Hand-over after the customer visit

The customer runs its own packing and turning lines, has its own fitters and pays for every repair. It lacks people for lifting work. It wants a six-axis collaborative robot arm that stacks boxes on pallets and loads lathes beside its staff, for two shifts a day. With similar customers we expect to sell 600 a year.

What it must do:
- Carry 20 kg at 1,700 mm reach, with the load's centre up to 100 mm in front of the tool face.
- Move the tool at 2 m/s at full reach and return to a point within ±0.1 mm.
- Turn every axis a full turn each way, so that programs need no unwinding.
- Hold its load when the power fails. It must comply with ISO 10218-1.
- Weigh no more than 75 kg, since it is moved between cells by hoist.
- Work at 0 to 50 °C, in dust, splashes and oil mist, to IP54.
- Have no cables along the outside. The last machine tore its own off.
- Let the fitters reach electronics and brakes with hand tools, with the arm still on its pedestal.

What it must fit:
- Pedestals with a 280 mm square top, six M10 threads on a 220 mm circle, and two opposite 8 mm dowels on 230 mm, each midway between two threads.
- Grippers to ISO 9409-1-50-4-M6. They have a 12-pin M12 plug, draw 0.8 A at 24 V, and use three inputs, three outputs and two analogue signals.
- Our existing control cabinet: 48 V DC fused at 32 A, about 800 W on average, with EtherCAT, a stop loop and separate supplies for logic and brakes, through one M23 hybrid plug. Its battery can open one brake.

It is a mid-priced machine. Purchase price counts, but so does the cost of a stopped line.

The maker has a general machine shop with turning, milling, grinding, sheet metal, welding and painting. It buys from foundries, forges, moulders of plastic and rubber, extruders, gear makers and electronics assemblers.

**Design reasoning**

**What the shoulder has to hold**

I start with the static load, because two shifts of slow lifting heat the motors more than short accelerations do. I split the reach into 805 mm of upper arm, 743 mm of forearm and 152 mm from the first wrist axis to the tool axis. That makes 1,700 mm.

The tool face lies 129 mm along the last axis, so the load's centre is 229 mm along it. At worst that point is √(152² + 229²) = 275 mm from the first wrist axis. The loads are then:

- First wrist: 20 × 9.81 × 0.275 = 54 N·m, plus about 5 for the links beyond it, so 59 N·m.
- Elbow: 20 × 9.81 × 1.018 = 200 N·m, plus about 100 for the forearm, so 300 N·m.
- Shoulder: 20 × 9.81 × 1.823 = 358 N·m. I estimate 43 kg of arm with its centre 0.75 m out, which adds 316, so about 670 N·m.

±0.1 mm at 1,700 mm is 12 arcseconds at the shoulder. A planetary gearbox with one arcminute of backlash would lose 0.5 mm there. I choose strain wave gears with a crossed roller bearing at each output, and a second encoder that reads the output itself.

**Six joints in three sizes**

One joint size would save drawings and spares, but weight at the wrist is paid for at the shoulder. The bearing, gear, motor and brake of an elbow-size joint weigh 5.4 kg, against 1.4 kg for a wrist. Three of them would add 12 kg at about 1.55 m, or 183 N·m. The shoulder would then need some 850 N·m. So I use one size for joints 1 and 2, one for the elbow and one for the three wrists. The elbow shares brake, encoders and rear bearings with the large joints, which keeps the fitters' shelf short.

The motors are frameless and sit directly round the shaft. Shut in and uncooled, I allow 16 kPa of shear at the air gap. For the large one that gives 2π × 0.040² × 0.040 × 16,000 = 6.4 N·m, and I rate it at 6.3. At 75% gear efficiency:

| Joint | Motor × ratio × 0.75 | Rated | Needed at most | Speed |
|---|---|---|---|---|
| 1, 2 | 6.3 × 160 × 0.75 | 756 N·m | 670 | 90°/s |
| 3 | 3 × 160 × 0.75 | 360 N·m | 300 | 120°/s |
| 4 to 6 | 0.72 × 120 × 0.75 | 64 N·m | 59 | 180°/s |

Lifting at the full 90°/s takes 670 × 1.57 / 0.75 = 1.4 kW at the motor shaft, or 29 A at 48 V before electrical losses. That is already close to the cabinet's 32 A fuse, and the elbow lifting at its own full speed would add 300 × 2.09 / 0.75 = 0.84 kW, or 17 A.

Spring-applied brakes act on the motor shafts. The 8 N·m brakes hold 8 × 160 = 1,280 N·m at joints 1 to 3, and the 1 N·m brakes hold 120 N·m at the wrists.

**A full turn with the wires inside**

Cables can't run outside, so every joint is hollow. Slip rings would turn without end, but only one turn each way is asked, and they would put wearing contacts into a 30 A path. I let the wires twist instead. They lie loose along the axis in a steel tube that turns with the output, with a 22 mm bore in the three big joints and 12 mm in the wrists. A rubber grommet in the drive board holds them on the axis.

Length decides the twist. Joint 1 has 243 mm on the axis, so 360° gives 1,480°/m, where I allow AWG16 wire 1,710. Joints 4 and 5 have 153 mm, so 2,350°/m against 2,550 for AWG20. These margins are small.

Each joint has its own round drive board, so only power, bus and stop wires pass from joint to joint. In the three big joints an aluminium bridge reaches over the brake and carries the transistors' heat into the housing wall.

**Shells, tubes and seams**

The housings are T-shaped: a barrel for the drive, and a branch for the next link. The room inside is wider than the branch's mouth, so a die with plain steel cores couldn't release it. Milling would start from an 18 kg bar for a large barrel alone. At 600 to 1,800 pieces a year, gravity die casting in A356 round a sand core suits, with 7 mm walls on the large size, 6 at the elbow and 4 at the wrists. The seats are machined.

The rim under each moulded PC-ABS cap is slanted. On a large housing it drops to 21 mm below the brake's mounting face on the side away from the branch, so a fitter gets at the brake and encoders from the side as well as from above.

For the arms I compare one long casting with a drawn tube between short ends. The long casting needs a large mould and core for each arm, while the tube only needs sawing and drilling. The upper tube is 146 mm across with a 5 mm wall. The 196 N payload bends it enough to lower the tool by 0.46 mm; the forearm's 112 mm tube in its place would give 1.1 mm. The ends are bonded over 35 mm and pinned. At the joint's peak of 1,147 N·m the bond sees 1,147,000 / (π × 67.5² × 35) = 2.3 MPa. The forearm's bond sees more, up to 802,000 / (π × 50.5² × 35) = 2.9 MPa at the elbow's peak. Whether the polyurethane bears that when warm, and over years of changing load, must be worked out and tested before release. The forearm starts with a cast bend that narrows from the elbow's 176 mm to 112 mm.

At every seam but the tool's, a spigot enters a neck and takes radial countersunk screws, 24 M5 or 12 M4. Screws from the side need no outside flange. A stretched NBR band covers them, and its thin lip bears on the next link's face. Behind it a PTFE ring fills each turning seam. NBR stands the oil mist. Foam gaskets close caps and base.

The base is a cast ring, 244 mm across, with pockets for the six M10 bolts. With the peak moment the most loaded bolt takes about 2 × 1,147 / (6 × 0.11) = 3.5 kN. The tool flange carries the ISO face, a radial M12 socket and a light ring that shows the arm's state.

**Putting it together and opening it again**

Gear, motor and brake are built into a cast drive case on the bench. This cartridge enters the housing from the output end, and the boards follow from the cap end. The joint can be run in before the arm exists. The arm is then built upward from the base. Each loom is laid while its seam is open. Where it runs through a joint's tube, the joint stands at mid-travel and the plugs pass one after another.

For service, the cap comes off with four screws. Boards, encoder rings and brake come out that way. A gear or motor needs the seam opened and the arm beyond it supported. I accept that, because boards and brakes are what I expect the fitters to change on site.

**Against the brief**

- 20 kg at 1,700 mm, load centre 100 mm out: not shown yet. Rated torque exceeds the load at every joint, but at the first wrist only by 64 to 59 N·m, and the 16 kPa behind those ratings needs a heat run. If that gives less, the wrists need larger motors.
- Two shifts a day: the life of gears and bearings has to be worked out for a real cycle.
- 2 m/s: met with no one in reach; 90°/s at 1.7 m is 2.7 m/s.
- ±0.1 mm: to be tested.
- A full turn each way: missed at shoulder and elbow. Each joint can turn that far, but the hanging elbow meets the pedestal, and the folded forearm's end meets the base housing. I'd ask the customer whether its programs can do with less there. There are no hard stops, so the controller must count turns. The wires' life is to be tested, first at joints 1, 4 and 5.
- Load held without power: met, with 1,280 against 670 N·m and 120 against 59.
- ISO 10218-1: to be tested. Contact is sensed from motor current and the two encoders, without a torque sensor, so light touches are harder to detect. With staff in reach, the controller slows the tool until a measured blow or squeeze stays within ISO/TS 15066, which costs cycle time. It may go faster only while a safety scanner at the cell finds no one there. The brakes have no hand lever; to free someone, the cabinet must open one from a battery.
- 75 kg: met, at 64 kg. The model has no lifting point for the hoist yet; one must be added.
- IP54: to be tested. The bands hold only by their stretch, and rubber grows more than aluminium when warm, by up to about 0.0002 per kelvin. Warming by 50 K can so take 1%, and a stretch of 0.7% would be lost. The model has the bands moulded only 0.7% smaller than their seats. Before the test they must become 2% smaller, which leaves about 1%. Oil mist can also crack the PC-ABS caps and the PC light ring where they are stressed, so their grades have to be checked against the customer's coolant.
- 0 to 50 °C: missed at full load in hot halls. Holding the payload at full reach in 50 °C air, I estimate the housing 20 K warmer and the transistors another 12 W × 1.8 K/W = 22 K, so 92 °C. At the full 30 A these rises grow to about 25 K and 27 K, which passes the 100 °C cut-out, and the arm would stop. A housing at 70 °C also burns a hand within seconds. For ten seconds on bare metal, ISO 13732-1 puts the threshold at about 55 °C, so the controller rests the arm on its brakes when a housing gets that warm, which it reckons from the joint's thermistors and current. That also keeps the transistors below 55 + 27 = 82 °C. But the payload can then be held at full reach without rests only up to 55 − 20 = 35 °C, and in 50 °C air only 5 of those 20 K are left. The pace that remains is to be tested on a real cycle. To cure the miss, larger motors or an insulating skin have to be worked out; the model has neither. At 0 °C, the start against stiff grease is to be tested.
- No outside cables: met.
- Electronics and brakes reached in place: met, with the arm propped while a brake is off. The wires in the base are reached only from below, off the pedestal.
- Pedestal: met; six M10 holes on 220 mm and two 8 mm dowel holes on 230 mm match it, the base is 244 mm across, and its socket reaches 123 mm from the centre.
- Tool face: met, with four M6 on a 50 mm circle and a 63 mm spigot. Gripper supply: the tool board makes 1 A, shared with the light ring, so 0.8 A is to be tested. All eight signals are wired.
- Cabinet: voltage, bus, stop loop and separate supplies met, through one M23 socket whose pin order must still be matched to the cabinet's plug; the fuse, in fast lifts, and the 800 W average are to be tested on a real cycle. Shoulder and elbow at full speed draw 29 + 17 = 46 A, so the controller caps the joints' total at what the fuse bears, and slows any lift that would pass it.
- Mid price: not costed. Before release I need quotes, and repair times to reckon the cost of a stopped line.

The controller's limits have no shape in the model that follows. I won't release it before the missing turns at shoulder and elbow, the speed beside staff and the heat of the housings are settled.

design.py (build123d, millimetres) builds the pieces and their assembly, and ends with product, the parts list, where each made piece names the folder of its shop programs. Its other words: bodies: what moves as one, the first standing still; joins: how the copies of a body hold; joints: a tree, each at 0 in the pose drawn; couples: gears, screws, belts and cables; order: each copy with the way it comes from, and how far; show: about six seconds of the product at work; stands: false if it is held, hung or bolted down; mounted: what a wall, door or bench holds; yearly: how many are made in a year; spec: the ratings, loads, sizes and flows of such a product; drives: what moves each axis; tools: tool points with their payload; unit: two parts of one bought reducer or screw; harnesses: wires and cables with their ends, holds and runs, cut to length. Part 1 of 3:

FILE: design.py
"""Six-axis collaborative arm: 20 kg payload, 1,700 mm reach, three joint sizes."""
import math
from dataclasses import dataclass
from functools import cache
from typing import NamedTuple

from build123d import *


# ---------------------------------------------------------------- links and pose
UPPER_ARM, FOREARM = 805, 743  # axis to axis
UPPER_TUBE_D, FORE_TUBE_D, TUBE_WALL = 146, 112, 5
# Sleeves are bonded with structural polyurethane and pinned. The gap takes the 0.3 either way of a drawn tube's bore, and its ovality.
BOND_LENGTH, BOND_GAP, BOND_WALL, BOND_PIN_HOLE = 35, 0.5, 5, 6.4
END_GAP = 0.15  # a sawn end stands off its sleeve's shoulder; the adhesive fills the gap, and is sanded flush and painted, but not drawn
FOOT_HEIGHT, HEAD_HEIGHT, COLLAR_RIM = 13, 5, 2  # flares at the ends of the upper arm
BEND_DROP, BEND_RUN, BEND_NECK, BEND_WALL = 105, 110, 21, 6
BEND_OUTER_PULL, BEND_INNER_PULL = (46, 178), (14, 15)  # tangent lengths of the bend's back and throat
BASE_TURN, SHOULDER_LEAN, ELBOW_BEND, TOOL_TURN = 2, 39.6, 97, -55

# ---------------------------------------------------------------- base
BASE_D, BASE_RIM, BASE_CONE, BASE_HEIGHT = 244, 17, 51, 67
FLOOR_CIRCLE, FLOOR_BOLTS, FLOOR_START, FLOOR_M = 220, 6, 30, 10  # for ISO 4762 M10 on ISO 7089 washers, 20 across
POCKET_NOSE = 8.5
BOLT_POCKET = (111, 11.5, 60, 15)  # centre and radius of the nose, half angle, floor
DOWEL_POCKET = (117, POCKET_NOSE, 55, 10)
FOOT_GAP_WIDTH, FOOT_GAP = 38, 1.5  # the rim is relieved between the bolts, and stands on six pads
FLOOR_DOWEL_CIRCLE, FLOOR_DOWEL_START, FLOOR_DOWEL_D = 230, 60, 8
INLET_FACE, INLET_Z, INLET_WIDTH, INLET_FLOOR, INLET_THREAD = 101, 28, 54, 9, 25  # M25 x 1.5 for an M23 socket; its loom's plugs pass
COVER_D, COVER_T, COVER_RECESS, COVER_THREAD, COVER_REBATE = 202, 3, 3.5, 6.5, 3

# ---------------------------------------------------------------- tool end
TOOL_D, COLLAR_HEIGHT, LIGHT_HEIGHT, TOOL_HEIGHT, TOOL_EDGE = 111, 14.5, 3.5, 40, 3
TOOL_SPIGOT_D, TOOL_PILOT, TOOL_ROOM_D, TOOL_FLOOR, WINDOW_WIDTH = 102, 2, 78, 15, 22
FACE_D, FACE_HEIGHT, FACE_RECESS_D, FACE_DOWEL_D, FACE_DOWEL_DEPTH = 63, 6, 31.5, 6, 8  # ISO 9409-1-50-4-M6
OUTLET_FACE, OUTLET_Z, OUTLET_SEAT_D, OUTLET_THREAD = 54, 27, 23, 16  # M16 x 1.5 for an M12 socket, IEC 61076-2-101
SOCKET_PITCH, OUTLET_LENGTH = 1.5, 18
TOOL_BOARD_D, TOOL_POST_X, TOOL_GROOVE = 75, 32, (51.8, 54.6)

# ---------------------------------------------------------------- common to all joints
SEAM_GAP, RUN_GAP, BAND_T, LIP_PRESS, SLIDING_T = 2, 0.4, 2, 0.4, 1.9
BAND_STRETCH = 0.007  # a band is moulded 0.7% smaller than its seat; its bore's tolerance lies wholly on the small side
BEARING_FIT, PILOT_FIT, SLIP, SEAM_FIT, LOOSE = 0.008, 0.015, 0.04, 0.1, 0.14  # play on the diameter
PRESS, BEARING_PRESS, SEAL_PRESS, GLUE = 0.02, 0.012, 0.3, 0.04  # on the diameter
# A neck's countersinks lie SEAM_AT from its end. The spigot's threads lie SEAM_DRAW nearer, so the heads draw the neck onto the collar.
SEAM_AT, SEAM_DRAW = 9, 0.1
SKIRT, SKIRT_WALL, RELIEF = 3, 2, 0.5  # the drive case's pilot round the roller bearing; room beside the ring that turns
# The rear motor bearing may be 0.12 narrow (ISO 492). A shim on each ring is picked to the measured gap:
# the outer one stands CLAMP_NIP to twice that proud, for the brake to clamp; the inner one leaves less than a step under the retaining ring.
CLAMP_NIP, BEARING_SHIM, SHIM_GRADES, SHIM_WIDTH = 0.02, 0.5, "0.40 to 0.76 in steps of 0.02", 1.5
RING_SHOULDER = 0.8  # a shoulder under the outer ring of a thin ball bearing
TRACK_WALL, HUB_CORD, HUB_GLAND = 2.5, 1, (1.4, 0.8)  # on the roller bearing's inner ring: the output seal's track; the O-ring at its bore, and its rebate
GROMMET_LIP, GROMMET_WALL, GROMMET_NOSE, GROMMET_SLIT, GROMMET_KEY, TONGUE = 1.5, 2, 6, 1, 2, 6
BUSH_LENGTH, BUSH_COLLAR, TUBE_COLLAR = 4, 3, 6
LEAD_IN = 0.5
EDGE_BREAK, LIP_EDGE = 0.3, 0.2  # on cut edges that a hand meets; less beside the face that a band's lip seals on
STOCK, CORE_FILLET = 2, 1.6  # castings: machining stock, inside corners
SEAT_RAMP = 2.5  # behind a housing's seat, up into its wall; the seat's threads run out through it
SHIM_T, WASHER_T, SPRING_ROOM = 0.2, 0.5, 1  # friction shim, sealing washer, wave spring as fitted
O_RING_BORE, CORD, GLAND, LIGHT_CORD, LIGHT_GLAND = 105, 1.5, 1.2, 1, 0.8
KEY_D, KEY_LENGTH, KEY_AT, KEY_DEPTH = 4, 8, 4.5, 5  # the dowel that clocks each seam
GASKET_T, GASKET_SQUEEZED = 2.5, 1.7  # self-adhesive closed-cell foam
CAP_RIBS, RIB_T, RIB_WIDTH, RIB_DRAFT, FINGER, FINGER_PLAY = 8, 1.2, 3, 0.55, 7, 0.4  # each rib ends in a finger that pilots the cap in the housing's mouth
RECESS_DEPTH, CAP_DRAFT, CORE_DRAFT = 3, 0.6, 1.1
BOARD_T, BOARD_HOLE, BOARD_GAP, SCALE_GAP, SCALE_T = 1.6, 3.2, 8, 1.4, 4
SET_M, SET_LENGTH, SET_ANGLES = 2, 5, (165, 255)  # set screws of the encoder rings
NONIUS_STEP = 3.6  # from a ring's master track in to its nonius track, as the sensor rows of an iC-MU lie
SCALE_LIP_BORE, SCALE_LIP, SCALE_LIP_ROOM = 20, 0.8, 1  # at a wrist, the motor ring's nonius track lies on a lip over the shaft's end
STUD, SHORT_STUD = 6, 5  # male thread of a pillar, and of the short one under a board
PILLAR_START, MOTOR_LEADS, BRAKE_LEADS, SMALL_LEADS = 60, 120, 205, 240  # degrees from the branch
TIE_POST_D, TIE_POST_HEIGHT, TIE_OFFSET, TIE_STUD_M, TIE_STUD = 9.5, 11, 4, 4, 4.5
BRIDGE_WIDTH, BRIDGE_FOOT, BRIDGE_HEEL, BRIDGE_SCREW_Z = 36, 65, 77, 22  # heat bridge under the transistors
BRIDGE_NOSE, BRIDGE_BACK, BRIDGE_LAND, BRIDGE_GROOVE = 34, 58, 7, 4  # its two lands, and the groove for the motor socket's tails
LEDGE_WIDTH, LEDGE_EDGE, LEDGE_T, LEDGE_CUT = 40, 64, 12, 18  # the housing's ledge that it stands on, and the width of the milled seat
PEG_D, PEG_PITCH, PEG_Y = 3, 21.74, 43  # pegs of the motor socket, Molex Mega-Fit 76829-0006
PAD_WIDTH, PAD_T, PAD_ROOM = 20, 1.5, 2  # the transistors take 1 of the room, and squeeze the pad
PITCH = {2: 0.4, 2.5: 0.45, 3: 0.5, 4: 0.7, 5: 0.8, 6: 1, 8: 1.25, 10: 1.5, 12: 1.75}
CLEAR = {2.5: 2.9, 3: 3.4, 4: 4.5, 5: 5.5, 6: 6.6, 8: 9, 10: 11, 12: 13.5}
HEAD = {2.5: 4.5, 3: 5.5, 4: 7, 5: 8.5, 6: 10, 8: 13, 10: 16, 12: 18}
HEX_KEY = {2.5: 2, 3: 2.5, 4: 3, 5: 4, 6: 5, 8: 6, 10: 8, 12: 10}
SUNK_KEY = {3: 2, 4: 2.5, 5: 3}
PILLAR_FLATS = {3: 5, 4: 7}
SUNK_HEAD, SUNK_BELOW = 2.24, 0.3  # ISO 10642 head over thread; its depth under a round face


class Bolts(NamedTuple):
    """A circle of screws."""
    count: int
    m: float
    length: float
    circle: float
    start: float = 0

    @property
    def angles(self):
        return [self.start + 360 * k / self.count for k in range(self.count)]


class Ring(NamedTuple):
    """A bought ring: bearing, seal, stator, rotor, brake."""
    bore: float
    d: float
    width: float
    grams: float = 0


COVER_SCREWS = Bolts(6, 3, 8, 192)
TOOL_SCREWS = Bolts(6, 4, 20, 90, 30)
BRIDGE_SCREWS = Bolts(2, 4, 30, 144, 82)  # mirrored about y
EARTH_SCREW, EARTH_THREAD, EARTH_LUG = Bolts(1, 4, 8, 94, 90), 8.5, 0.8
TIE_PILLAR = Bolts(1, 4, 30, EARTH_SCREW.circle, -12)  # holds the base loom
BOND_PINS = Bolts(4, 6, 10, 0, 45)  # through each end of a tube; filled and painted over, but drawn with their edges
FACE_THREADS = Bolts(4, 6, 9, 50, 45)  # ISO 9409-1-50-4-M6


@dataclass(eq=False)
class Rear:
    """Shaft seats, brake, encoders and board outlines. The elbow shares them with the large joints. All"""
    name: str
    front_bearing: Ring
    rear_bearing: Ring
    tube_bearing: Ring
    clip: Ring  # retaining ring behind the rear bearing, as it sits in its groove
    spring: tuple  # wave spring: thickness, free height, newtons as fitted
    shaft_seal: Ring
    tube_seal: Ring
    brake: Ring
    brake_torque: float
    shaft_bore: float
    brake_seat: float
    brake_flats: float
    scale_seat: float
    scale_d: float
    poles: tuple  # master track of the encoder rings: pole pairs, and the pole width that the read head asks
    tube_bore: float
    sleeve_d: float
    plate_d: float
    plate_t: float
    plate_screw_z: float
    plate_screws: Bolts
    wave_screws: Bolts
    brake_screws: Bolts
    pillar_r: float
    pillar: float
    lead_hole: float
    loom_d: float
    grommet: float  # height of the grommet's tongue over the board's underside
    board_d: float
    board_bore: float
    loom_notch: float  # where the board's edge is cut back for the loom
    window: float
    sockets: dict  # x, y and turn of each socket on the drive board


LARGE_REAR = Rear(
    "Large", front_bearing=Ring(50, 65, 7, 52), rear_bearing=Ring(40, 52, 7, 33), tube_bearing=Ring(25, 32, 4, 7), clip=Ring(38.5, 43, 0.8, 1.8),
    spring=(0.6, 2.5, 110), shaft_seal=Ring(50, 62, 5, 11), tube_seal=Ring(25, 32, 4, 3),
    brake=Ring(42, 94, 19, 720), brake_torque=8, shaft_bore=30, brake_seat=39, brake_flats=36, scale_seat=35, scale_d=56, poles=(64, 1.28), tube_bore=22,
    sleeve_d=124, plate_d=117, plate_t=9, plate_screw_z=3.5, plate_screws=Bolts(4, 4, 10, 124, 45), wave_screws=Bolts(4, 4, 12, 40, 45),
    brake_screws=Bolts(3, 4, 25, 85, 30), pillar_r=52.5, pillar=25, lead_hole=10, loom_d=8, grommet=24, board_d=132, board_bore=24, loom_notch=58, window=18,
    sockets={"J1": (38, 12, 0), "J2": (38, 26, 180), "J3": (25, -14, 0), "J4": (25, -30, 0), "J5": (0, 45.2, 0), "J6": (-44, -21, 115), "J7": (-4, -50, 90),
             "J8": (-46, 32, 30), "J9": (40, -16, 0), "J10": (40, -30, 0)})
WRIST_REAR = Rear(
    "Wrist", front_bearing=Ring(30, 37, 4, 8), rear_bearing=Ring(30, 37, 4, 8), tube_bearing=Ring(15, 21, 4, 4), clip=Ring(28.8, 32, 0.55, 0.6),
    spring=(0.4, 1.7, 30), shaft_seal=Ring(30, 37, 3, 2), tube_seal=Ring(15, 19, 3, 1),
    brake=Ring(28, 54, 12, 150), brake_torque=1, shaft_bore=17, brake_seat=27, brake_flats=25, scale_seat=24, scale_d=34, poles=(32, 1.5), tube_bore=12,
    sleeve_d=75, plate_d=70, plate_t=7, plate_screw_z=3, plate_screws=Bolts(4, 3, 8, 75, 10), wave_screws=Bolts(4, 2.5, 8, 24, 45),
    brake_screws=Bolts(3, 2.5, 16, 47, 30), pillar_r=31, pillar=18, lead_hole=6, loom_d=5.4, grommet=11, board_d=86, board_bore=13, loom_notch=39, window=13,
    sockets={"J1": (27, 14, 270), "J2": (-19, 12, 180), "J3": (29, -14, 90), "J4": (-3, -14, 0), "J5": (0, 29, 0), "J6": (-24, -11, 115), "J7": (1, -31, 90),
             "J8": (-27, 23, 30), "J9": (24.5, -27.5, 90), "J10": (-15, -3, 90)})
TOOL_SOCKETS = {"J3": (2, 17, 0), "J2": (-20, -10, 115)}


@dataclass(eq=False)
class Size:
    """One joint size. z runs from the housing's output face to the cap; the branch points along x."""
    name: str
    radius: float
    front: float  # output face to the branch's axis
    top: float  # branch's axis to the top of the cap
    shoulder: float  # rounding of the cap
    rim: float  # branch's axis to the slanted rim
    slant: float
    reach: float  # where the branch becomes round
    crest: float  # flare of the branch into the barrel
    recess: float
    cap_screws: Bolts
    cap_bore: tuple  # counterbore: diameter, depth under the top
    wall: float
    cap_wall: float
    cap_pillars: tuple
    lug: float
    spigot_d: float
    spigot: float
    seam_screws: Bolts
    flange_rim: float
    flange_face: float
    sink: float
    bearing: Ring
    pilot_d: float  # where the drive case grips the outer ring
    output_seal: Ring
    lands: tuple  # the flange bears on the inner ring within the first diameter, the case on the outer ring beyond the second
    bearing_screws: Bolts
    flange_screws: Bolts
    case_flange: float
    case_d: float
    seat: float
    gear_size: int
    ratio: int
    gear: Ring  # cup diameter, rigid ring diameter and width
    gear_grams: tuple  # rigid ring, cup, wave generator
    gear_length: float
    ring_screws: Bolts
    boss: Ring
    boss_z: float
    cup_screws: Bolts
    wave_web: float
    stator: Ring
    rotor: Ring
    stack: float
    motor_torque: float
    amps: float
    rated: float
    peak: float
    speed: float
    rear: Rear

    def __post_init__(self):
        r = self.rear
        self.height = self.front + self.top
        self.band_r = self.radius - BAND_T
        self.collar_r = (self.spigot_d / 2 + self.band_r) / 2
        self.flange_r = self.pilot_d / 2 + SKIRT_WALL
        self.seat_r = self.flange_r + LOOSE / 2
        self.hub_z = self.boss_z - SHIM_T
        self.case_z = self.sink + self.bearing.width
        self.output_seal_z = self.case_z + RELIEF + self.output_seal.width  # its lip's side
        self.seat_z = self.case_z + self.case_flange
        self.wall_z = self.boss_z + self.gear_length  # the bulkhead between gear and motor
        self.shaft_z = self.wall_z - 4
        self.spring_z = self.wall_z + r.shaft_seal.width + 1
        self.front_bearing_z = self.spring_z + SPRING_ROOM
        self.motor_z = self.front_bearing_z + r.front_bearing.width
        self.stator_z = self.motor_z + 1
        self.rotor_z = self.stator_z + (self.stator.width - self.rotor.width) / 2
        self.plate_z = self.stator_z + self.stator.width + 1
        self.brake_z = self.plate_z + r.plate_t
        self.clip_z = self.brake_z + CLAMP_NIP
        self.shim_z = self.clip_z - BEARING_SHIM
        self.rear_bearing_z = self.shim_z - r.rear_bearing.width
        self.reader_z = self.brake_z + r.pillar
        self.motor_scale_z = self.reader_z - SCALE_GAP - SCALE_T
        self.shaft_end = self.motor_scale_z + SCALE_T - (SCALE_LIP_ROOM if r is WRIST_REAR else 0)
        self.tube_bearing_z = self.motor_scale_z - r.tube_bearing.width
        self.output_scale_z = self.reader_z + BOARD_T + SCALE_GAP
        self.board_z = self.reader_z + BOARD_T + BOARD_GAP
        self.cap_screw_z = self.height - self.cap_bore[1]
        self.cap_boss_z = self.cap_screw_z - self.cap_wall


LARGE = Size(
    "Large", radius=99, front=108, top=123, shoulder=38, rim=62.5, slant=25, reach=113, crest=5, recess=65, cap_screws=Bolts(4, 4, 10, 172, 45), cap_bore=(7.6, 15),
    wall=7, cap_wall=3, cap_pillars=(20, 75), lug=10, spigot_d=180, spigot=18, seam_screws=Bolts(24, 5, 16, 194, 7.5), flange_rim=12, flange_face=6, sink=4,
    bearing=Ring(120, 190, 22, 2680), pilot_d=186, output_seal=Ring(140, 158, 6, 35), lands=(150, 160),
    bearing_screws=Bolts(12, 6, 35, 177, 15), flange_screws=Bolts(12, 8, 25, 134), case_flange=9, case_d=164, seat=14,
    gear_size=45, ratio=160, gear=Ring(115, 155, 19), gear_grams=(1130, 470, 700), gear_length=58.5, ring_screws=Bolts(16, 8, 30, 140), boss=Ring(36, 72, 16), boss_z=8,
    cup_screws=Bolts(8, 12, 30, 54), wave_web=6, stator=Ring(80, 115, 54, 1450), rotor=Ring(58, 78.6, 44, 650), stack=40,
    motor_torque=6.3, amps=30, rated=756, peak=1147, speed=90, rear=LARGE_REAR)
ELBOW = Size(
    "Elbow", radius=88, front=94, top=108, shoulder=38, rim=43.5, slant=31, reach=102, crest=3.5, recess=56, cap_screws=Bolts(4, 4, 10, 152, 45), cap_bore=(7.6, 17),
    wall=6, cap_wall=3, cap_pillars=(20, 85), lug=10, spigot_d=158, spigot=18, seam_screws=Bolts(24, 5, 16, 172, 7.5), flange_rim=12, flange_face=6, sink=3,
    bearing=Ring(108, 168, 20, 1860), pilot_d=164, output_seal=Ring(125, 138, 5, 20), lands=(133, 143),
    bearing_screws=Bolts(12, 5, 30, 156, 15), flange_screws=Bolts(12, 6, 20, 120), case_flange=7, case_d=144, seat=12,
    gear_size=40, ratio=160, gear=Ring(102, 135, 17), gear_grams=(750, 360, 590), gear_length=53, ring_screws=Bolts(16, 6, 25, 120), boss=Ring(32, 64, 13), boss_z=6,
    cup_screws=Bolts(8, 10, 25, 50), wave_web=6, stator=Ring(80, 115, 35, 820), rotor=Ring(58, 78.6, 22, 325), stack=20,
    motor_torque=3, amps=21, rated=360, peak=802, speed=120, rear=LARGE_REAR)
WRIST = Size(
    "Wrist", radius=56, front=65, top=78, shoulder=26, rim=39, slant=22, reach=70, crest=3, recess=0, cap_screws=Bolts(4, 3, 8, 96, 45), cap_bore=(6, 12),
    wall=4, cap_wall=2.5, cap_pillars=(15, 45), lug=8, spigot_d=100, spigot=16, seam_screws=Bolts(12, 4, 10, 108, 15), flange_rim=8, flange_face=4.5, sink=2,
    bearing=Ring(35, 95, 15, 640), pilot_d=95, output_seal=Ring(60, 72, 4, 7), lands=(58, 74),  # sizes and hole circles of an RU66
    bearing_screws=Bolts(8, 4, 22, 83, 22.5), flange_screws=Bolts(8, 4, 12, 45), case_flange=4, case_d=75, seat=9,
    gear_size=20, ratio=120, gear=Ring(52, 70, 7.5), gear_grams=(115, 75, 90), gear_length=29, ring_screws=Bolts(16, 3, 14, 62), boss=Ring(16, 32, 6), boss_z=15,
    cup_screws=Bolts(8, 5, 25, 24), wave_web=3.5, stator=Ring(46, 68, 24, 255), rotor=Ring(34, 45, 16, 85), stack=14,
    motor_torque=0.72, amps=6, rated=64, peak=107, speed=180, rear=WRIST_REAR)

# Each branch: where its band begins and where it ends, from the joint's axis.
BASE_NECK, SHOULDER_NECK, ELBOW_NECK, WRIST_NECK = (121, 148), (111, 127), (ELBOW.reach, 127), (WRIST.reach, 85)


# ================================================================ features that many pieces share
UP, DOWN = (Align.CENTER, Align.CENTER, Align.MIN), (Align.CENTER, Align.CENTER, Align.MAX)
FLIP = Rot(180, 0, 0)


def level(z):
    return Pos(0, 0, z)


def polar(r, angle, z=0):
    return Vector(r * math.cos(math.radians(angle)), r * math.sin(math.radians(angle)), z)


def axial(bolts, z, down=False):
    """Places on a screw circle; their heads look up, or down."""
    return [Rot(0, 0, a) * Pos(bolts.circle / 2, 0, z) * (FLIP if down else Location()) for a in bolts.angles]


def spoke(r, angle, z):
    """A place that looks outward from the axis."""
    return Rot(0, 0, angle) * Pos(r, 0, z) * Rot(0, 90, 0)


def radial(bolts, z, r=None):
    """Places of radial screws: at their sunk heads, or at radius r."""
    return [spoke(r or bolts.circle / 2 - SUNK_BELOW, a, z) for a in bolts.angles]


def pillars(rear):
    return Bolts(3, 3, 6, 2 * rear.pillar_r, PILLAR_START)


def bridge_screws(z):
    return [Pos(polar(BRIDGE_SCREWS.circle / 2, angle, z)) for angle in (BRIDGE_SCREWS.start, 180 - BRIDGE_SCREWS.start)]


def half_section(*corners):
    """Section of a round piece from corners (r, z). A third number chamfers the corner, or rounds it if negative."""
    with BuildSketch(Plane.XZ) as section:
        Polygon(*[c[:2] for c in corners], align=None)
        for r, z, size in (c for c in corners if len(c) == 3):
            corner = section.vertices().sort_by_distance((r, z, 0))[0]
            chamfer(corner, size) if size > 0 else fillet(corner, -size)
    return section.sketch


def ring_section(bore, d, z0, z1, edge=0.3):
    return half_section((bore / 2, z0, edge), (d / 2, z0, edge), (d / 2, z1, edge), (bore / 2, z1, edge))


def turned(section):
    with BuildPart() as piece:
        revolve(section, Axis.Z)
    return piece.part


@cache
def tapped_hole(m, depth):
    """A blind thread, with the tap drill two pitches deeper."""
    core, floor = (m - PITCH[m]) / 2, -depth - 2 * PITCH[m]
    return turned(half_section((0, 0), (0, floor - 0.6 * core), (core, floor), (core, -depth), (m / 2, -depth), (m / 2, 0)))


@cache
def plain_hole(d, depth):
    return turned(half_section((0, 0), (0, -depth), (d / 2, -depth), (d / 2, 0)))


@cache
def deburred_hole(d, depth):
    return turned(half_section((0, 0.6), (0, -depth), (d / 2, -depth), (d / 2, -EDGE_BREAK), (d / 2 + EDGE_BREAK + 0.6, 0.6)))


@cache
def reamed_hole(d, depth):
    pilot = d / 2 - 0.1
    return turned(half_section((0, 0), (0, -depth - 0.6 - 0.6 * pilot), (pilot, -depth - 0.6), (pilot, -depth), (d / 2, -depth), (d / 2, 0)))


@cache
def sunk_hole(m, depth):
    head, shank = SUNK_HEAD * m / 2, CLEAR[m] / 2
    return turned(half_section((0, 0.6), (0, -depth), (shank, -depth), (shank, shank - head), (head + 0.6, 0.6)))


def drill(hole, places):
    """Cuts a hole at each place in the piece that is being built."""
    with Locations(*places):
        add(hole, mode=Mode.SUBTRACT)


@cache
def key_notch():
    with BuildPart() as notch:
        with BuildSketch():
            SlotCenterToCenter(10, KEY_D + 0.1)
        extrude(amount=-KEY_AT - KEY_D / 2 - 0.5)
    return notch.part


def cut_neck(size, mouth):
    """Female half of a seam: countersunk radial holes and the dowel's notch"""
    drill(sunk_hole(size.seam_screws.m, 9), [mouth * p for p in radial(size.seam_screws, -SEAM_AT)])
    drill(key_notch(), [mouth * Pos(size.collar_r, 0, 0)])


def seam_threads(size, r):
    return radial(size.seam_screws, SEAM_DRAW - SEAM_GAP - SEAM_AT, r)


def case_dowel(size, z):
    """Place of the dowel that clocks the drive case in its housing; it looks toward the output."""
    return Pos(-size.bearing_screws.circle / 2, 0, z) * FLIP


def cut_spigot(size):
    """Male half of a seam: radial threads and the dowel's hole"""
    r = size.spigot_d / 2
    drill(plain_hole(size.seam_screws.m, size.flange_rim + 1), seam_threads(size, r))
    drill(reamed_hole(KEY_D, KEY_DEPTH), [spoke(r, 0, -SEAM_GAP - KEY_AT)])


def spigot_corners(size):
    """From the bore of a seam's spigot round to the face of its collar."""
    r, end = (size.spigot_d - SEAM_FIT) / 2, -SEAM_GAP - size.spigot
    return (size.spigot_d / 2 - size.flange_rim, end, LEAD_IN), (r, end, 1), (r, -SEAM_GAP)


# ================================================================ housings, caps and seams
def crown(size, inset=0):
    """Radius, height and rounding of a joint's skin, or of a surface inside it."""
    return size.radius - inset, size.height - inset, size.shoulder - 0.6 * inset


def rim_plane(size, lift=0):
    return Plane(level(size.front + size.rim) * Rot(0, -size.slant, 0)).offset(lift)


def mouth(size, neck):
    """The end face of a branch; z points out of it."""
    return Plane((neck[1], 0, size.front), x_dir=(0, 0, 1), z_dir=(1, 0, 0)).location


def hoop(points):
    return Wire(Edge.make_spline(points, periodic=True, parameters=list(range(len(points) + 1))))


@cache
def tee(size, reach, inset=0):
    """A barrel with a rounded top, and a branch of the same diameter lofted out of its side without a crease."""
    r, top, rounding = crown(size, inset)
    low, around, along = -30 - inset, 48, 8
    rows = [[] for _ in range(along + 1)]
    for k in range(around):
        c, s = math.cos(2 * math.pi * k / around), math.sin(2 * math.pi * k / around)
        angle, z = 90 * (0.75 * c + 0.25 * c**3), size.front + (r + size.crest) * s
        t = max(0, 1 - math.sqrt((top - z) / rounding))
        root, normal = polar(r - rounding * t * t, angle, z), polar(1 - t, angle, t).normalized()
        end = Vector(reach, r * c, size.front + r * s)
        chord = end - root
        rib = Edge.make_bezier(root, root + (chord - normal * chord.dot(normal)) / 2, end - Vector(0.4 * chord.X, 0, 0), end)
        for j, row in enumerate(rows):
            row.append(rib @ (j / along))
    hoops = [hoop(row) for row in rows]
    flank = Edge.make_bspline([(-r, 0, low), (-r, 0, top - 2 * rounding), (-r, 0, top), (rounding - r, 0, top)], [0, 0, 0, 1, 2, 2, 2], 2)
    barrel = Face.revolve(flank, 360, Axis.Z)
    lids = [Face(Wire(e)) for e in barrel.edges().filter_by(GeomType.CIRCLE)]
    return Solid(Shell([barrel.make_holes([hoops[0]]), *lids, *Shell.make_loft(hoops).faces(), Face(hoops[-1])])).fix()


def branch_round(size, *corners):
    """A turned shape on the branch's axis, from corners (r, distance from the joint's axis)."""
    return turned(half_section(*corners)).moved(mouth(size, (0, 0)))


def lug_seats(size):
    """Angle and height of the four seats for the cap's pillars."""
    return [(a, size.cap_boss_z - size.cap_pillars[90 < a < 270]) for a in size.cap_screws.angles]


@cache
def housing_room(size):
    """The hollow that the sand core leaves, with stock in the bores"""
    bore, inner, wall, floor = size.spigot_d / 2 - STOCK, size.reach - 1.5 * size.wall, size.radius - size.wall, size.seat_z + size.seat
    with BuildPart() as room:
        add(tee(size, inner, size.wall))
        fillet(room.faces().filter_by(GeomType.PLANE).sort_by(Axis.X)[-1].edges(), CORE_FILLET)
        add(turned(half_section((0, -100), (size.radius, -100), (size.radius, floor + SEAT_RAMP, -1), (wall + 0.5, floor + SEAT_RAMP), (wall - 2, floor, -3), (0, floor))),
            rotation=(0, 0, 180), mode=Mode.SUBTRACT)
        with BuildSketch(*[Plane(Rot(0, 0, angle) * level(z - 12)) for angle, z in lug_seats(size)]):
            SlotCenterPoint((size.cap_screws.circle / 2 + 15, 0), (size.cap_screws.circle / 2, 0), size.lug)
        extrude(amount=150, mode=Mode.SUBTRACT)
        if size.rear is LARGE_REAR:  # ledge for the heat bridge
            with BuildSketch(Plane.XZ.offset(-LEDGE_EDGE)):
                with Locations((0, size.brake_z + (STOCK - LEDGE_T) / 2)):
                    RectangleRounded(LEDGE_WIDTH, LEDGE_T + STOCK, CORE_FILLET)
            extrude(amount=LEDGE_EDGE - size.radius, mode=Mode.SUBTRACT)
            flanks = room.faces().filter_by(lambda face: LEDGE_EDGE + 1 < face.center().Y < wall - 5 and face.area < LEDGE_WIDTH**2)
            fillet([edge for face in flanks for edge in face.edges() if edge.center().Y > wall - 5], CORE_FILLET)
        add(branch_round(size, (0, inner - 1), (bore, inner - 1), (bore, size.reach + 70), (0, size.reach + 70)))
    return room.part


def housing(size, neck):
    start, end = neck
    bore, seat, throat = size.spigot_d / 2, size.seat_r, size.case_d / 2 + 0.5
    inner = size.reach - 1.5 * size.wall
    with BuildPart() as piece:
        add(tee(size, start))
        add(branch_round(size, (0, start), (size.band_r, start), (size.band_r, end), (0, end)))
        add(housing_room(size), mode=Mode.SUBTRACT)
        split(bisect_by=rim_plane(size), keep=Keep.BOTTOM)
        split(bisect_by=Plane.XY, keep=Keep.TOP)
        # seats of the cartridge and of the next link's spigot
        revolve(half_section((0, 0), (seat + LEAD_IN, 0), (seat, LEAD_IN), (seat, size.seat_z), (throat, size.seat_z),
                             (throat, size.seat_z + size.seat + 1), (0, size.seat_z + size.seat + 1)), Axis.Z, mode=Mode.SUBTRACT)
        add(branch_round(size, (0, inner - 1), (bore, inner - 1), (bore, end - LEAD_IN), (bore + LEAD_IN, end), (0, end)), mode=Mode.SUBTRACT)
        drill(plain_hole(size.bearing_screws.m, size.seat + SEAT_RAMP), axial(size.bearing_screws, size.seat_z, down=True))
        drill(reamed_hole(KEY_D, KEY_DEPTH), [case_dowel(size, size.seat_z)])
        cut_neck(size, mouth(size, neck))
        seats = [Pos(polar(size.cap_screws.circle / 2, angle, z)) for angle, z in lug_seats(size)]
        drill(plain_hole(size.lug + 1, 30), [p * level(30) for p in seats])
        drill(tapped_hole(size.cap_screws.m, STUD + 2), seats)
        if size.rear is LARGE_REAR:  # seat of the heat bridge
            with BuildSketch(Plane.XY.offset(size.brake_z)):
                with Locations((0, BRIDGE_HEEL + 1 - LEDGE_CUT / 2)):
                    SlotCenterToCenter(LEDGE_WIDTH, LEDGE_CUT)
            extrude(amount=STOCK + 1, mode=Mode.SUBTRACT)
            drill(plain_hole(BRIDGE_SCREWS.m, LEDGE_T), bridge_screws(size.brake_z))
    return piece.part


def make_base_housing():
    return housing(LARGE, BASE_NECK)


def make_shoulder_housing():
    return housing(LARGE, SHOULDER_NECK)


def make_elbow_housing():
    return housing(ELBOW, ELBOW_NECK)


def make_wrist_housing():
    return housing(WRIST, WRIST_NECK)


@cache
def dome(size, inset=0):
    """The cap's outside, or a surface inside it, with its draft."""
    r, top, rounding = crown(size, inset)
    slope = math.tan(math.radians(CORE_DRAFT if inset else CAP_DRAFT))
    side = lambda z: (r + (size.front + size.rim - z) * slope, z)
    lip, floor = size.recess + inset / 2, top - RECESS_DEPTH
    face = [(lip, top), (lip - 1.5 * RECESS_DEPTH, floor), (0, floor)] if size.recess else [(0, top)]
    brow = (lip + 2 if size.recess else r - rounding, top)
    with BuildPart() as body:
        with BuildSketch(Plane.XZ) as section:
            with BuildLine():
                Bezier(side(top - rounding), side(top), brow)
                Polyline(brow, *face, (0, 0), side(0), side(top - rounding))
            make_face()
            for corner in face[:-1]:
                fillet(section.vertices().sort_by_distance((*corner, 0))[0], 1 if inset else 3)
        revolve(axis=Axis.Z)
    return body.part


@cache
def cap_outside(size):
    """The cap as a solid, with the counterbores and holes of its screws."""
    r, hole = size.cap_bore[0] / 2, CLEAR[size.cap_screws.m] / 2
    pin = turned(half_section((0, 20), (0, -size.cap_wall), (hole, -size.cap_wall), (hole + 0.05, 0), (r, 0), (r + 0.35, 20)))
    with BuildPart() as body:
        add(dome(size))
        drill(pin, axial(size.cap_screws, size.cap_screw_z))
    return body.part


def rim_point(size, angle, inset=0):
    """A point on the outer edge of the housing's slanted rim, or on an edge inside it."""
    r, top, rounding = crown(size, inset)
    p = polar(r, angle)
    for _ in range(8):
        z = size.front + size.rim + p.X * math.tan(math.radians(size.slant))
        p = polar(r - rounding * max(0, 1 - math.sqrt((top - z) / rounding)) ** 2, angle, z)
    return p


def finger_tips(size):
    """Planes at the lower outer edge of each finger; x looks outward."""
    angles = [360 * (k + 0.5) / CAP_RIBS for k in range(CAP_RIBS)]
    return [Plane(Pos(rim_point(size, a, size.wall)) * Rot(0, 0, a) * Pos(-FINGER_PLAY, 0, GASKET_SQUEEZED - FINGER)) for a in angles]


@cache
def rib_blade(size):
    """A drafted blade from a finger's tip up through the cap's roof, and out through its wall."""
    with BuildPart() as blade:
        with BuildSketch():
            with Locations((-RIB_WIDTH, 0)):
                Rectangle(RIB_WIDTH + size.wall + 2, RIB_T, align=(Align.MIN, Align.CENTER))
        extrude(amount=size.top + 20, taper=-RIB_DRAFT)
    return blade.part


@cache
def cap_fingers(size):
    """What the ribs carry below the cap's edge, each with a lead-in. The gasket lies round them"""
    with BuildPart() as finger:
        with BuildSketch(Plane.XZ):
            Polygon((-2 * RIB_WIDTH, -1), (-1.6, -1), (-0.05, 2), (0.15, 2 * FINGER), (-2 * RIB_WIDTH, 2 * FINGER), align=None)
        extrude(amount=RIB_T, both=True)
        add(rib_blade(size), mode=Mode.INTERSECT)
    with BuildPart() as fingers:
        with Locations(*finger_tips(size)):
            add(finger.part)
        split(bisect_by=rim_plane(size, GASKET_SQUEEZED), keep=Keep.BOTTOM)
    return fingers.part


@cache
def cap_room(size):
    """The cap's hollow, less four screw bosses and the ribs that run into its wall"""
    r = size.cap_screws.circle / 2
    with BuildPart() as room:
        add(dome(size, size.cap_wall))
        with BuildSketch(*[Plane(Rot(0, 0, angle) * level(size.cap_boss_z)) for angle in size.cap_screws.angles]):
            SlotCenterPoint((r + 8, 0), (r, 0), size.cap_bore[0] + 4)
        extrude(amount=25, taper=-1.5, mode=Mode.SUBTRACT)
        with Locations(*finger_tips(size)):
            add(rib_blade(size), mode=Mode.SUBTRACT)
    return room.part


def cap(size):
    with BuildPart() as piece:
        add(cap_outside(size))
        add(cap_room(size), mode=Mode.SUBTRACT)
        split(bisect_by=rim_plane(size, GASKET_SQUEEZED), keep=Keep.TOP)
        add(cap_fingers(size))
    return piece.part


def make_large_cap():
    return cap(LARGE)


def make_elbow_cap():
    return cap(ELBOW)


def make_wrist_cap():
    return cap(WRIST)


PLUG_Z = ELBOW.cap_screw_z + WASHER_T + ELBOW.cap_screws.m


def make_screw_plug():
    """Closes a screw hole of the elbow's cap flush"""
    r = ELBOW.cap_bore[0] / 2
    with BuildPart() as piece:
        Cone(r + 0.15, r + 0.4, 15, align=UP)
        with Locations((-ELBOW.cap_screws.circle / 2, 0, -PLUG_Z)):
            add(dome(ELBOW), rotation=(0, 0, 90), mode=Mode.INTERSECT)
    return piece.part


def rim_outline(size, inset=0):
    """Points round the housing's slanted rim, in its own plane."""
    return [Vector(p.X / math.cos(math.radians(size.slant)), p.Y) for p in (rim_point(size, angle, inset) for angle in range(0, 360, 10))]


def gasket(size):
    """As wide as the housing's rim. It is laid round the cap's fingers and stuck to the cap's edge."""
    with BuildPart() as piece:
        with BuildSketch():
            for edge, inside, mode in ((rim_outline(size), 0.3, Mode.ADD), (rim_outline(size, size.wall), 0, Mode.SUBTRACT)):
                with BuildLine():
                    Spline(*[p - p.normalized() * inside for p in edge], periodic=True)
                make_face(mode=mode)
        extrude(amount=GASKET_T)
    return piece.part


def make_large_gasket():
    return gasket(LARGE)


def make_elbow_gasket():
    return gasket(ELBOW)


def make_wrist_gasket():
    return gasket(WRIST)


def band(size, neck_length):
    """Covers a seam's screws, and seals on the next link's face with a thin lip; z = 0 is the end of the neck.
    The whole section is as moulded: stretched onto its seat it moves out, and lies flush with the barrel, the lip just inside the face's broken edge."""
    r, lip = size.radius - round(BAND_STRETCH * size.band_r, 1), SEAM_GAP + LIP_PRESS
    return turned(half_section((r - BAND_T, -neck_length), (r, -neck_length, -0.5), (r, LIP_PRESS), (r - LIP_EDGE, lip), (r - 0.9, lip), (r - 1, LIP_PRESS),
                               (r - BAND_T, LIP_PRESS)))


def make_base_band():
    return band(LARGE, BASE_HEIGHT - BASE_CONE)


def make_shoulder_band():
    return band(LARGE, BASE_NECK[1] - BASE_NECK[0])


def make_upper_arm_band():
    return band(ELBOW, ELBOW_NECK[1] - ELBOW_NECK[0])


def make_elbow_band():
    return band(ELBOW, BEND_NECK)


def make_wrist_band():
    return band(WRIST, WRIST_NECK[1] - WRIST_NECK[0])


def sliding_ring_section(size):
    """PTFE ring that fills a turning seam behind its band"""
    a, b, t = size.collar_r + 0.1, size.band_r, SLIDING_T
    return half_section((a, 0), (b, 0), (b, t), (a, t))


def make_large_sliding_ring():
    return turned(sliding_ring_section(LARGE))


def make_elbow_sliding_ring():
    return turned(sliding_ring_section(ELBOW))


def make_wrist_sliding_ring():
    return turned(sliding_ring_section(WRIST))


# ================================================================ base
def base_section():
    bore, recess = LARGE.spigot_d / 2, COVER_D / 2 + 0.6
    return half_section((recess, 0), (BASE_D / 2, 0, 1), (BASE_D / 2, BASE_RIM, -10), (LARGE.radius, BASE_CONE), (LARGE.band_r, BASE_CONE),
                        (LARGE.band_r, BASE_HEIGHT), (bore, BASE_HEIGHT, LEAD_IN), (bore, COVER_RECESS + GASKET_SQUEEZED),
                        (bore + COVER_REBATE, COVER_RECESS + GASKET_SQUEEZED), (bore + COVER_REBATE, COVER_RECESS), (recess, COVER_RECESS))


def vee_pocket(nose, radius, half_angle):
    """Outline of a pocket in the base's cone that opens along x."""
    apex = Vector(nose - radius / math.sin(math.radians(half_angle)), 0)
    left, right, out = apex + polar(50, half_angle), apex + polar(50, -half_angle), Vector(30, 0)
    with BuildSketch() as pocket:
        Polygon(apex, right, right + out, left + out, left, align=None)
        fillet(pocket.vertices().sort_by(Axis.X)[0], radius)
    return pocket.sketch


FLOOR_HOLES = Bolts(FLOOR_BOLTS, FLOOR_M, 0, FLOOR_CIRCLE, FLOOR_START)
FLOOR_DOWELS = Bolts(2, FLOOR_DOWEL_D, 0, FLOOR_DOWEL_CIRCLE, FLOOR_DOWEL_START)


def make_base():
    with BuildPart() as piece:
        revolve(base_section(), Axis.Z)
        for holes, d, (*vee, floor) in ((FLOOR_HOLES, CLEAR[FLOOR_M], BOLT_POCKET), (FLOOR_DOWELS, FLOOR_DOWEL_D, DOWEL_POCKET)):
            for angle in holes.angles:
                extrude(Rot(0, 0, angle) * level(floor) * vee_pocket(*vee), BASE_HEIGHT, mode=Mode.SUBTRACT)
            drill(plain_hole(d, floor), axial(holes, floor))
        with BuildSketch():
            with PolarLocations(FLOOR_CIRCLE / 2, FLOOR_BOLTS):
                Rectangle(30, FOOT_GAP_WIDTH)
        extrude(amount=FOOT_GAP, mode=Mode.SUBTRACT)
        # seat of the supply socket and threads of the cover
        with BuildSketch(Plane.XY.offset(INLET_FLOOR)):
            with Locations((INLET_FACE + 25, 0)):
                RectangleRounded(50, INLET_WIDTH, POCKET_NOSE)
        extrude(amount=BASE_HEIGHT, mode=Mode.SUBTRACT)
        drill(plain_hole(INLET_THREAD, 15), [spoke(INLET_FACE, 0, INLET_Z)])
        drill(tapped_hole(COVER_SCREWS.m, COVER_THREAD), axial(COVER_SCREWS, COVER_RECESS, down=True))
        cut_neck(LARGE, level(BASE_HEIGHT))
    return piece.part


def make_base_cover():
    """Closes the base from below"""
    with BuildPart() as piece:
        Cylinder(COVER_D / 2, COVER_T, align=UP)
        drill(sunk_hole(COVER_SCREWS.m, COVER_T), axial(COVER_SCREWS, 0, down=True))
    return piece.part


def make_base_gasket():
    """Lies inside the cover's screws"""
    with BuildPart() as piece:
        with BuildSketch():
            Circle(LARGE.spigot_d / 2 + COVER_REBATE - 0.1)
            Circle(LARGE.spigot_d / 2 - 0.1, mode=Mode.SUBTRACT)
        extrude(amount=GASKET_T)
    return piece.part


# ================================================================ arms
UPPER_TUBE_START = SHOULDER_NECK[1] + SEAM_GAP + FOOT_HEIGHT
UPPER_TUBE_LENGTH = UPPER_ARM - UPPER_TUBE_START - ELBOW_NECK[1] - SEAM_GAP - HEAD_HEIGHT - 2 * END_GAP
FORE_END_HEIGHT = 1
FORE_TUBE_LENGTH = FOREARM - BEND_RUN - WRIST_NECK[1] - SEAM_GAP - FORE_END_HEIGHT - 2 * END_GAP


def bond_radius(tube_d):
    return tube_d / 2 - TUBE_WALL - BOND_GAP


def bond_pins(r, end):
    """Places of the pins that clock and lock a sleeve in its tube; end is the sleeve's shoulder, and its z points into the tube."""
    return [end * p for p in radial(BOND_PINS, BOND_LENGTH / 2, r)]


def tie_stud(r, end):
    return end * spoke(r, 180, BOND_LENGTH / 2)


def cut_sleeve(tube_d, end):
    """Reamed holes for the pins, and the thread of the loom's tie stud"""
    r = bond_radius(tube_d)
    drill(plain_hole(BOND_PINS.m, BOND_WALL + 1), bond_pins(r, end))
    drill(plain_hole(TIE_STUD_M, BOND_WALL + 1), [tie_stud(r, end)])


def upper_arm_end_section(size, height):
    """Spigot, flared collar with a face for the band's lip, and the sleeve that is bonded into the tube."""
    tube, sleeve, top = UPPER_TUBE_D / 2, bond_radius(UPPER_TUBE_D), height + BOND_LENGTH
    bore, rim = sleeve - BOND_WALL, size.spigot_d / 2 - size.flange_rim
    return half_section(*spigot_corners(size), (size.band_r, -SEAM_GAP), (size.band_r, 0), (size.radius, 0, LIP_EDGE), (size.radius, COLLAR_RIM, -1),
                        (tube, COLLAR_RIM, 1 + COLLAR_RIM - height), (tube, height), (sleeve, height), (sleeve, top, 1), (bore, top, LEAD_IN),
                        (bore, -size.flange_face), (rim, -size.flange_face))


def make_upper_arm_foot():
    with BuildPart() as piece:
        revolve(upper_arm_end_section(LARGE, FOOT_HEIGHT), Axis.Z)
        cut_spigot(LARGE)
        cut_sleeve(UPPER_TUBE_D, level(FOOT_HEIGHT))
    return piece.part


def make_upper_arm_head():
    with BuildPart() as piece:
        revolve(upper_arm_end_section(ELBOW, HEAD_HEIGHT), Axis.Z)
        cut_spigot(ELBOW)
        cut_sleeve(UPPER_TUBE_D, level(HEAD_HEIGHT))
    return piece.part


def tube_ends(length):
    """Where the shoulders of a tube's two sleeves stand."""
    return level(-END_GAP), level(length + END_GAP) * FLIP


def arm_tube(d, length):
    with BuildPart() as piece:
        with BuildSketch():
            Circle(d / 2)
            Circle(d / 2 - TUBE_WALL, mode=Mode.SUBTRACT)
        extrude(amount=length)
        for end in tube_ends(length):
            drill(deburred_hole(BOND_PIN_HOLE, TUBE_WALL + 1), bond_pins(d / 2, end))
    return piece.part


def make_upper_arm_tube():
    return arm_tube(UPPER_TUBE_D, UPPER_TUBE_LENGTH)


def make_forearm_tube():
    return arm_tube(FORE_TUBE_D, FORE_TUBE_LENGTH)

def forearm_end_section():
    sleeve, top, rim = bond_radius(FORE_TUBE_D), FORE_END_HEIGHT + BOND_LENGTH, WRIST.spigot_d / 2 - WRIST.flange_rim
    return half_section(*spigot_corners(WRIST), (WRIST.band_r, -SEAM_GAP), (WRIST.band_r, 0), (FORE_TUBE_D / 2, 0, LIP_EDGE), (FORE_TUBE_D / 2, FORE_END_HEIGHT),
                        (sleeve, FORE_END_HEIGHT), (sleeve, top, 1), (sleeve - BOND_WALL, top, LEAD_IN), (sleeve - BOND_WALL, 3), (rim, 3, LEAD_IN))


def make_forearm_end():
    with BuildPart() as piece:
        revolve(forearm_end_section(), Axis.Z)
        cut_spigot(WRIST)
        cut_sleeve(FORE_TUBE_D, level(FORE_END_HEIGHT))
    return piece.part


BEND_OUTLET = Plane((BEND_RUN, 0, -BEND_DROP), x_dir=(0, 0, 1), z_dir=(1, 0, 0)).location


@cache
def bend_body(inset=0):
    """Two half shells arch from the bend's back to its throat, and narrow from the elbow's diameter to the tube's."""
    wide, slim = ELBOW.radius - inset, FORE_TUBE_D / 2 - inset
    back, throat = ([Vector(x, 0, -BEND_NECK), Vector(x, 0, -BEND_NECK - pull[0]), Vector(BEND_RUN - pull[1] - side * inset, 0, z), Vector(BEND_RUN, 0, z)]
                    for side, x, z, pull in ((-1, -wide, -BEND_DROP - slim, BEND_OUTER_PULL), (1, wide, -BEND_DROP + slim, BEND_INNER_PULL)))
    back, throat = ([p[0], *(p[k] + (p[k - 1] - p[k]) * k / 4 for k in (1, 2, 3)), p[3]] for p in (back, throat))
    widths = (wide, wide, wide, slim, slim)
    halves = [Face.make_bezier_surface([[a, a + Vector(0, 2 * side * r, 0), b + Vector(0, 2 * side * r, 0), b] for a, b, r in zip(back, throat, widths)],
                                       [[1, 1 / 3, 1 / 3, 1]] * 5) for side in (1, -1)]
    ends = [Face(Wire([half.edges().sort_by(axis)[-1] for half in halves])) for axis in (Axis.Z, Axis.X)]
    return Solid(Shell(halves + ends)).fix()


@cache
def bend_room():
    """The hollow that the sand core leaves in the bend"""
    with BuildPart() as room:
        add(bend_body(BEND_WALL))
        split(bisect_by=Plane.XY.offset(-BEND_NECK - 6), keep=Keep.BOTTOM)
        split(bisect_by=Plane(BEND_OUTLET).offset(-6), keep=Keep.BOTTOM)
        fillet(room.faces().filter_by(GeomType.PLANE).edges(), CORE_FILLET)
        with Locations(level(-BEND_NECK - 7)):
            Cylinder(ELBOW.spigot_d / 2 - STOCK, 70, align=UP)
        with Locations(BEND_OUTLET * level(-7)):
            Cylinder(bond_radius(FORE_TUBE_D) - BOND_WALL, 90, align=UP)
    return room.part


def make_forearm_bend():
    """Its bonded seam with the tube is filled and painted over, but drawn as an edge"""
    bore, sleeve = ELBOW.spigot_d / 2, bond_radius(FORE_TUBE_D)
    with BuildPart() as piece:
        add(bend_body())
        Cylinder(ELBOW.band_r, BEND_NECK, align=DOWN)
        with Locations(BEND_OUTLET):
            add(turned(half_section((0, 0), (sleeve, 0), (sleeve, BOND_LENGTH, LEAD_IN), (0, BOND_LENGTH))))
        add(bend_room(), mode=Mode.SUBTRACT)
        revolve(half_section((0, 0), (0, -BEND_NECK - 7), (bore, -BEND_NECK - 7), (bore, -LEAD_IN), (bore + LEAD_IN, 0)), Axis.Z, mode=Mode.SUBTRACT)
        cut_neck(ELBOW, Location())
        cut_sleeve(FORE_TUBE_D, BEND_OUTLET)
    return piece.part


# ================================================================ made parts of the drives
def tube_seat(rear):
    return rear.tube_seal.bore - 1


def hub_corners(size):
    """The side of an output flange that carries the bearing's inner ring, the cup and the cable tube."""
    back, pilot, nose = size.bearing.d / 2 - 5, (size.bearing.bore - PILOT_FIT) / 2, (size.boss.bore - PILOT_FIT) / 2
    bore, land, low = tube_seat(size.rear) / 2, size.lands[0] / 2, size.sink - 2 * RELIEF
    return ((back, -RUN_GAP), (back, low), (land, low), (land, size.sink), (pilot, size.sink), (pilot, size.hub_z, LEAD_IN), (nose, size.hub_z),
            (nose, size.boss_z + 4, 0.3), (bore, size.boss_z + 4, 0.3), (bore, -size.flange_face))


def hub_circles(size):
    return (size.flange_screws, size.sink), (size.cup_screws, size.hub_z)


def cut_hub(size):
    for bolts, z in hub_circles(size):
        drill(plain_hole(CLEAR[bolts.m], z + size.flange_face), axial(bolts, z))


def output_flange_section(size):
    return half_section(*spigot_corners(size), (size.collar_r, -SEAM_GAP), (size.collar_r, -RUN_GAP), *hub_corners(size),
                        (size.spigot_d / 2 - size.flange_rim, -size.flange_face))


def output_flange(size):
    with BuildPart() as piece:
        revolve(output_flange_section(size), Axis.Z)
        cut_hub(size)
        cut_spigot(size)
        if size is LARGE:
            for bolts in (EARTH_SCREW, TIE_PILLAR):
                drill(tapped_hole(bolts.m, EARTH_THREAD), axial(bolts, -size.flange_face, down=True))
    return piece.part


def make_large_output_flange():
    return output_flange(LARGE)


def make_elbow_output_flange():
    return output_flange(ELBOW)


def make_wrist_output_flange():
    return output_flange(WRIST)


def spring_bore(rear):
    return (rear.front_bearing.bore + rear.front_bearing.d) / 2 + 0.6


def front_seat(size):
    """Diameter and ends of the front motor bearing's seat."""
    return size.rear.front_bearing.d + BEARING_FIT, size.spring_z, size.motor_z


def drive_case_section(size):
    """Flange with the roller bearing's pilot, the output seal's seat, gear room, bulkhead with the shaft seal's seat, and the stator's sleeve."""
    rear = size.rear
    flange, pilot, land, gear = size.flange_r, (size.pilot_d + PILOT_FIT) / 2, size.lands[1] / 2, (size.gear.d + PILOT_FIT) / 2
    lip, seal, output = spring_bore(rear) / 2 - 0.5, rear.shaft_seal.d / 2, size.output_seal.d / 2
    stator, plate = (size.stator.d + GLUE) / 2, rear.plate_d / 2
    low, step, seal_z = size.case_z - SKIRT, size.wall_z + 20, size.wall_z + rear.shaft_seal.width
    waist = [(size.case_d / 2, step, 1), (rear.sleeve_d / 2, step)] if size.case_d > rear.sleeve_d else []
    return half_section((gear, size.output_seal_z, 0.3), (output, size.output_seal_z), (output, size.case_z + RELIEF, LEAD_IN), (land, size.case_z + RELIEF),
                        (land, size.case_z), (pilot, size.case_z), (pilot, low, LEAD_IN),
                        (flange, low, 0.3), (flange, size.seat_z, LEAD_IN), (size.case_d / 2, size.seat_z), *waist,
                        (rear.sleeve_d / 2, size.brake_z, 0.3), (plate, size.brake_z, 0.3), (plate, size.plate_z), (stator, size.plate_z, 0.3),
                        (stator, size.stator_z), (stator - 1, size.stator_z), (stator - 1, size.motor_z), (lip, size.motor_z),
                        (lip, seal_z), (seal, seal_z), (seal, size.wall_z, 0.3), (gear, size.wall_z))


def ring_thread(size):
    """Depth of the threads for the rigid ring."""
    return size.ring_screws.length - size.gear.width + 2


def drive_case(size):
    """The roller bearing's pilot and the seats of the rigid ring and the front bearing are bored in one chucking: they centre cup and cam in the ring."""
    seat, floor, top = front_seat(size)
    with BuildPart() as piece:
        revolve(drive_case_section(size), Axis.Z)
        revolve(half_section((0, floor), (seat / 2, floor), (seat / 2, top - 0.3), (seat / 2 + 0.3, top), (0, top)), Axis.Z, mode=Mode.SUBTRACT)
        drill(plain_hole(CLEAR[size.bearing_screws.m], size.case_flange), axial(size.bearing_screws, size.seat_z))
        drill(plain_hole(KEY_D + 0.2, size.case_flange), [case_dowel(size, size.case_z)])
        drill(tapped_hole(size.ring_screws.m, ring_thread(size)), axial(size.ring_screws, size.wall_z, down=True))
        drill(sunk_hole(size.rear.plate_screws.m, 5), radial(size.rear.plate_screws, size.plate_z + size.rear.plate_screw_z))
    return piece.part


def make_large_drive_case():
    return drive_case(LARGE)


def make_elbow_drive_case():
    return drive_case(ELBOW)


def make_wrist_drive_case():
    return drive_case(WRIST)


def flats_z(size):
    return size.brake_z + disc_z(size.rear) - 0.2


def journals(size):
    """Diameter and ends of the ground seats: front bearing with the seal's track, rear bearing, encoder ring, and the bore for the cable tube's bearing."""
    rear = size.rear
    return ((rear.front_bearing.bore + BEARING_PRESS, size.shaft_z, size.motor_z), (rear.rear_bearing.bore + BEARING_PRESS, size.rear_bearing_z, flats_z(size) - 0.2),
            (rear.scale_seat - PILOT_FIT, size.motor_scale_z, size.shaft_end),
            (rear.tube_bearing.d - BEARING_PRESS, size.tube_bearing_z, size.shaft_end))


def clip_groove(size):
    """Diameter and ends of the retaining ring's groove."""
    return size.rear.clip.bore, size.clip_z - 0.05, size.clip_z + size.rear.clip.width


def motor_shaft_section(size, stock=0):
    """Seats of wave generator, seal, front bearing, rotor, rear bearing, brake disc and encoder ring; inside, of the cable tube's seal and bearing."""
    rear = size.rear
    front, back, scale, inner = (d / 2 + side * stock for (d, *_), side in zip(journals(size), (1, 1, 1, -1)))
    rotor, back_end = (size.rotor.bore - GLUE) / 2, journals(size)[1][2]
    brake, bore, seal = (rear.brake_seat - SLIP) / 2, rear.shaft_bore / 2, rear.tube_seal.d / 2
    collar, end, seal_z = size.rotor.bore / 2 + 1.5, size.shaft_end, size.shaft_z + rear.tube_seal.width
    step, shoulder = 1 - stock, rear.tube_bearing.d / 2 - RING_SHOULDER
    relief = [(shoulder, size.tube_bearing_z), (shoulder, size.tube_bearing_z - 1), (bore, size.tube_bearing_z - 1)]  # clears the inner ring and the shield
    return half_section((seal, size.shaft_z, 0.3), (front, size.shaft_z, LEAD_IN), (front, size.motor_z), (front + step, size.motor_z),
                        (front + step, size.stator_z), (collar, size.stator_z), (collar, size.rotor_z), (rotor, size.rotor_z),
                        (rotor, size.rotor_z + size.rotor.width, LEAD_IN), (back + step, size.rotor_z + size.rotor.width), (back + step, size.rear_bearing_z),
                        (back, size.rear_bearing_z), (back, back_end, 0.3), (brake, back_end), (brake, size.motor_scale_z, 0.3),
                        (scale, size.motor_scale_z), (scale, end, 0.3), (inner, end, 0.3), (inner, size.tube_bearing_z),
                        *(relief if rear is WRIST_REAR else [(bore, size.tube_bearing_z)]), (bore, seal_z), (seal, seal_z))


def wave_thread(size):
    return size.rear.wave_screws.length - size.wave_web + 1.5


def disc_z(rear):
    """Height of the friction disc in the brake."""
    return round(rear.brake.width / 6)


def motor_shaft(size):
    rear = size.rear
    with BuildPart() as piece:
        revolve(motor_shaft_section(size), Axis.Z)
        root, z0, z1 = clip_groove(size)
        revolve(half_section((root / 2, z0), (root, z0), (root, z1), (root / 2, z1)), Axis.Z, mode=Mode.SUBTRACT)
        with BuildSketch(Plane.XY.offset(flats_z(size))):  # two flats drive the brake disc
            with Locations((0, rear.brake_flats / 2 + 5), (0, -rear.brake_flats / 2 - 5)):
                Rectangle(rear.brake_seat, 10)
        extrude(amount=rear.pillar, mode=Mode.SUBTRACT)
        drill(tapped_hole(rear.wave_screws.m, wave_thread(size)), axial(rear.wave_screws, size.shaft_z, down=True))
    return piece.part


def make_large_motor_shaft():
    return motor_shaft(LARGE)


def make_elbow_motor_shaft():
    return motor_shaft(ELBOW)


def make_wrist_motor_shaft():
    return motor_shaft(WRIST)


def tube_bar(rear):
    """Diameter of the cable tube's stock. Its collar is skimmed, to pass the cup's bore."""
    return 28 if rear is LARGE_REAR else 16


def tube_journals(size):
    """Diameter and ends of the cable tube's ground seats: for the seal and the bearing, and for the encoder ring."""
    rear = size.rear
    return ((rear.tube_seal.bore - PILOT_FIT, size.boss_z + 4 + TUBE_COLLAR, size.output_scale_z),
            (tube_seat(rear) - PILOT_FIT, size.output_scale_z, size.output_scale_z + SCALE_T))


def cable_tube_section(size, stock=0):
    """Bonded into the output flange up to its collar; the encoder's end runs in a bearing in the motor shaft."""
    rear = size.rear
    (body, start, step), (neck, _, end) = ((d / 2 + stock, *ends) for d, *ends in tube_journals(size))
    seat, collar, bore, low = (tube_seat(rear) - GLUE) / 2, tube_bar(rear) / 2 - 0.15, rear.tube_bore / 2, BUSH_LENGTH + 0.2 - size.flange_face
    return half_section((bore, low, 0.3), (seat, low, 0.3), (seat, start - TUBE_COLLAR), (collar, start - TUBE_COLLAR), (collar, start), (body, start),
                        (body, step, 0.2), (neck, step), (neck, end, 0.3), (bore, end, 0.3))


def make_large_cable_tube():
    return turned(cable_tube_section(LARGE))


def make_elbow_cable_tube():
    return turned(cable_tube_section(ELBOW))


def make_wrist_cable_tube():
    return turned(cable_tube_section(WRIST))
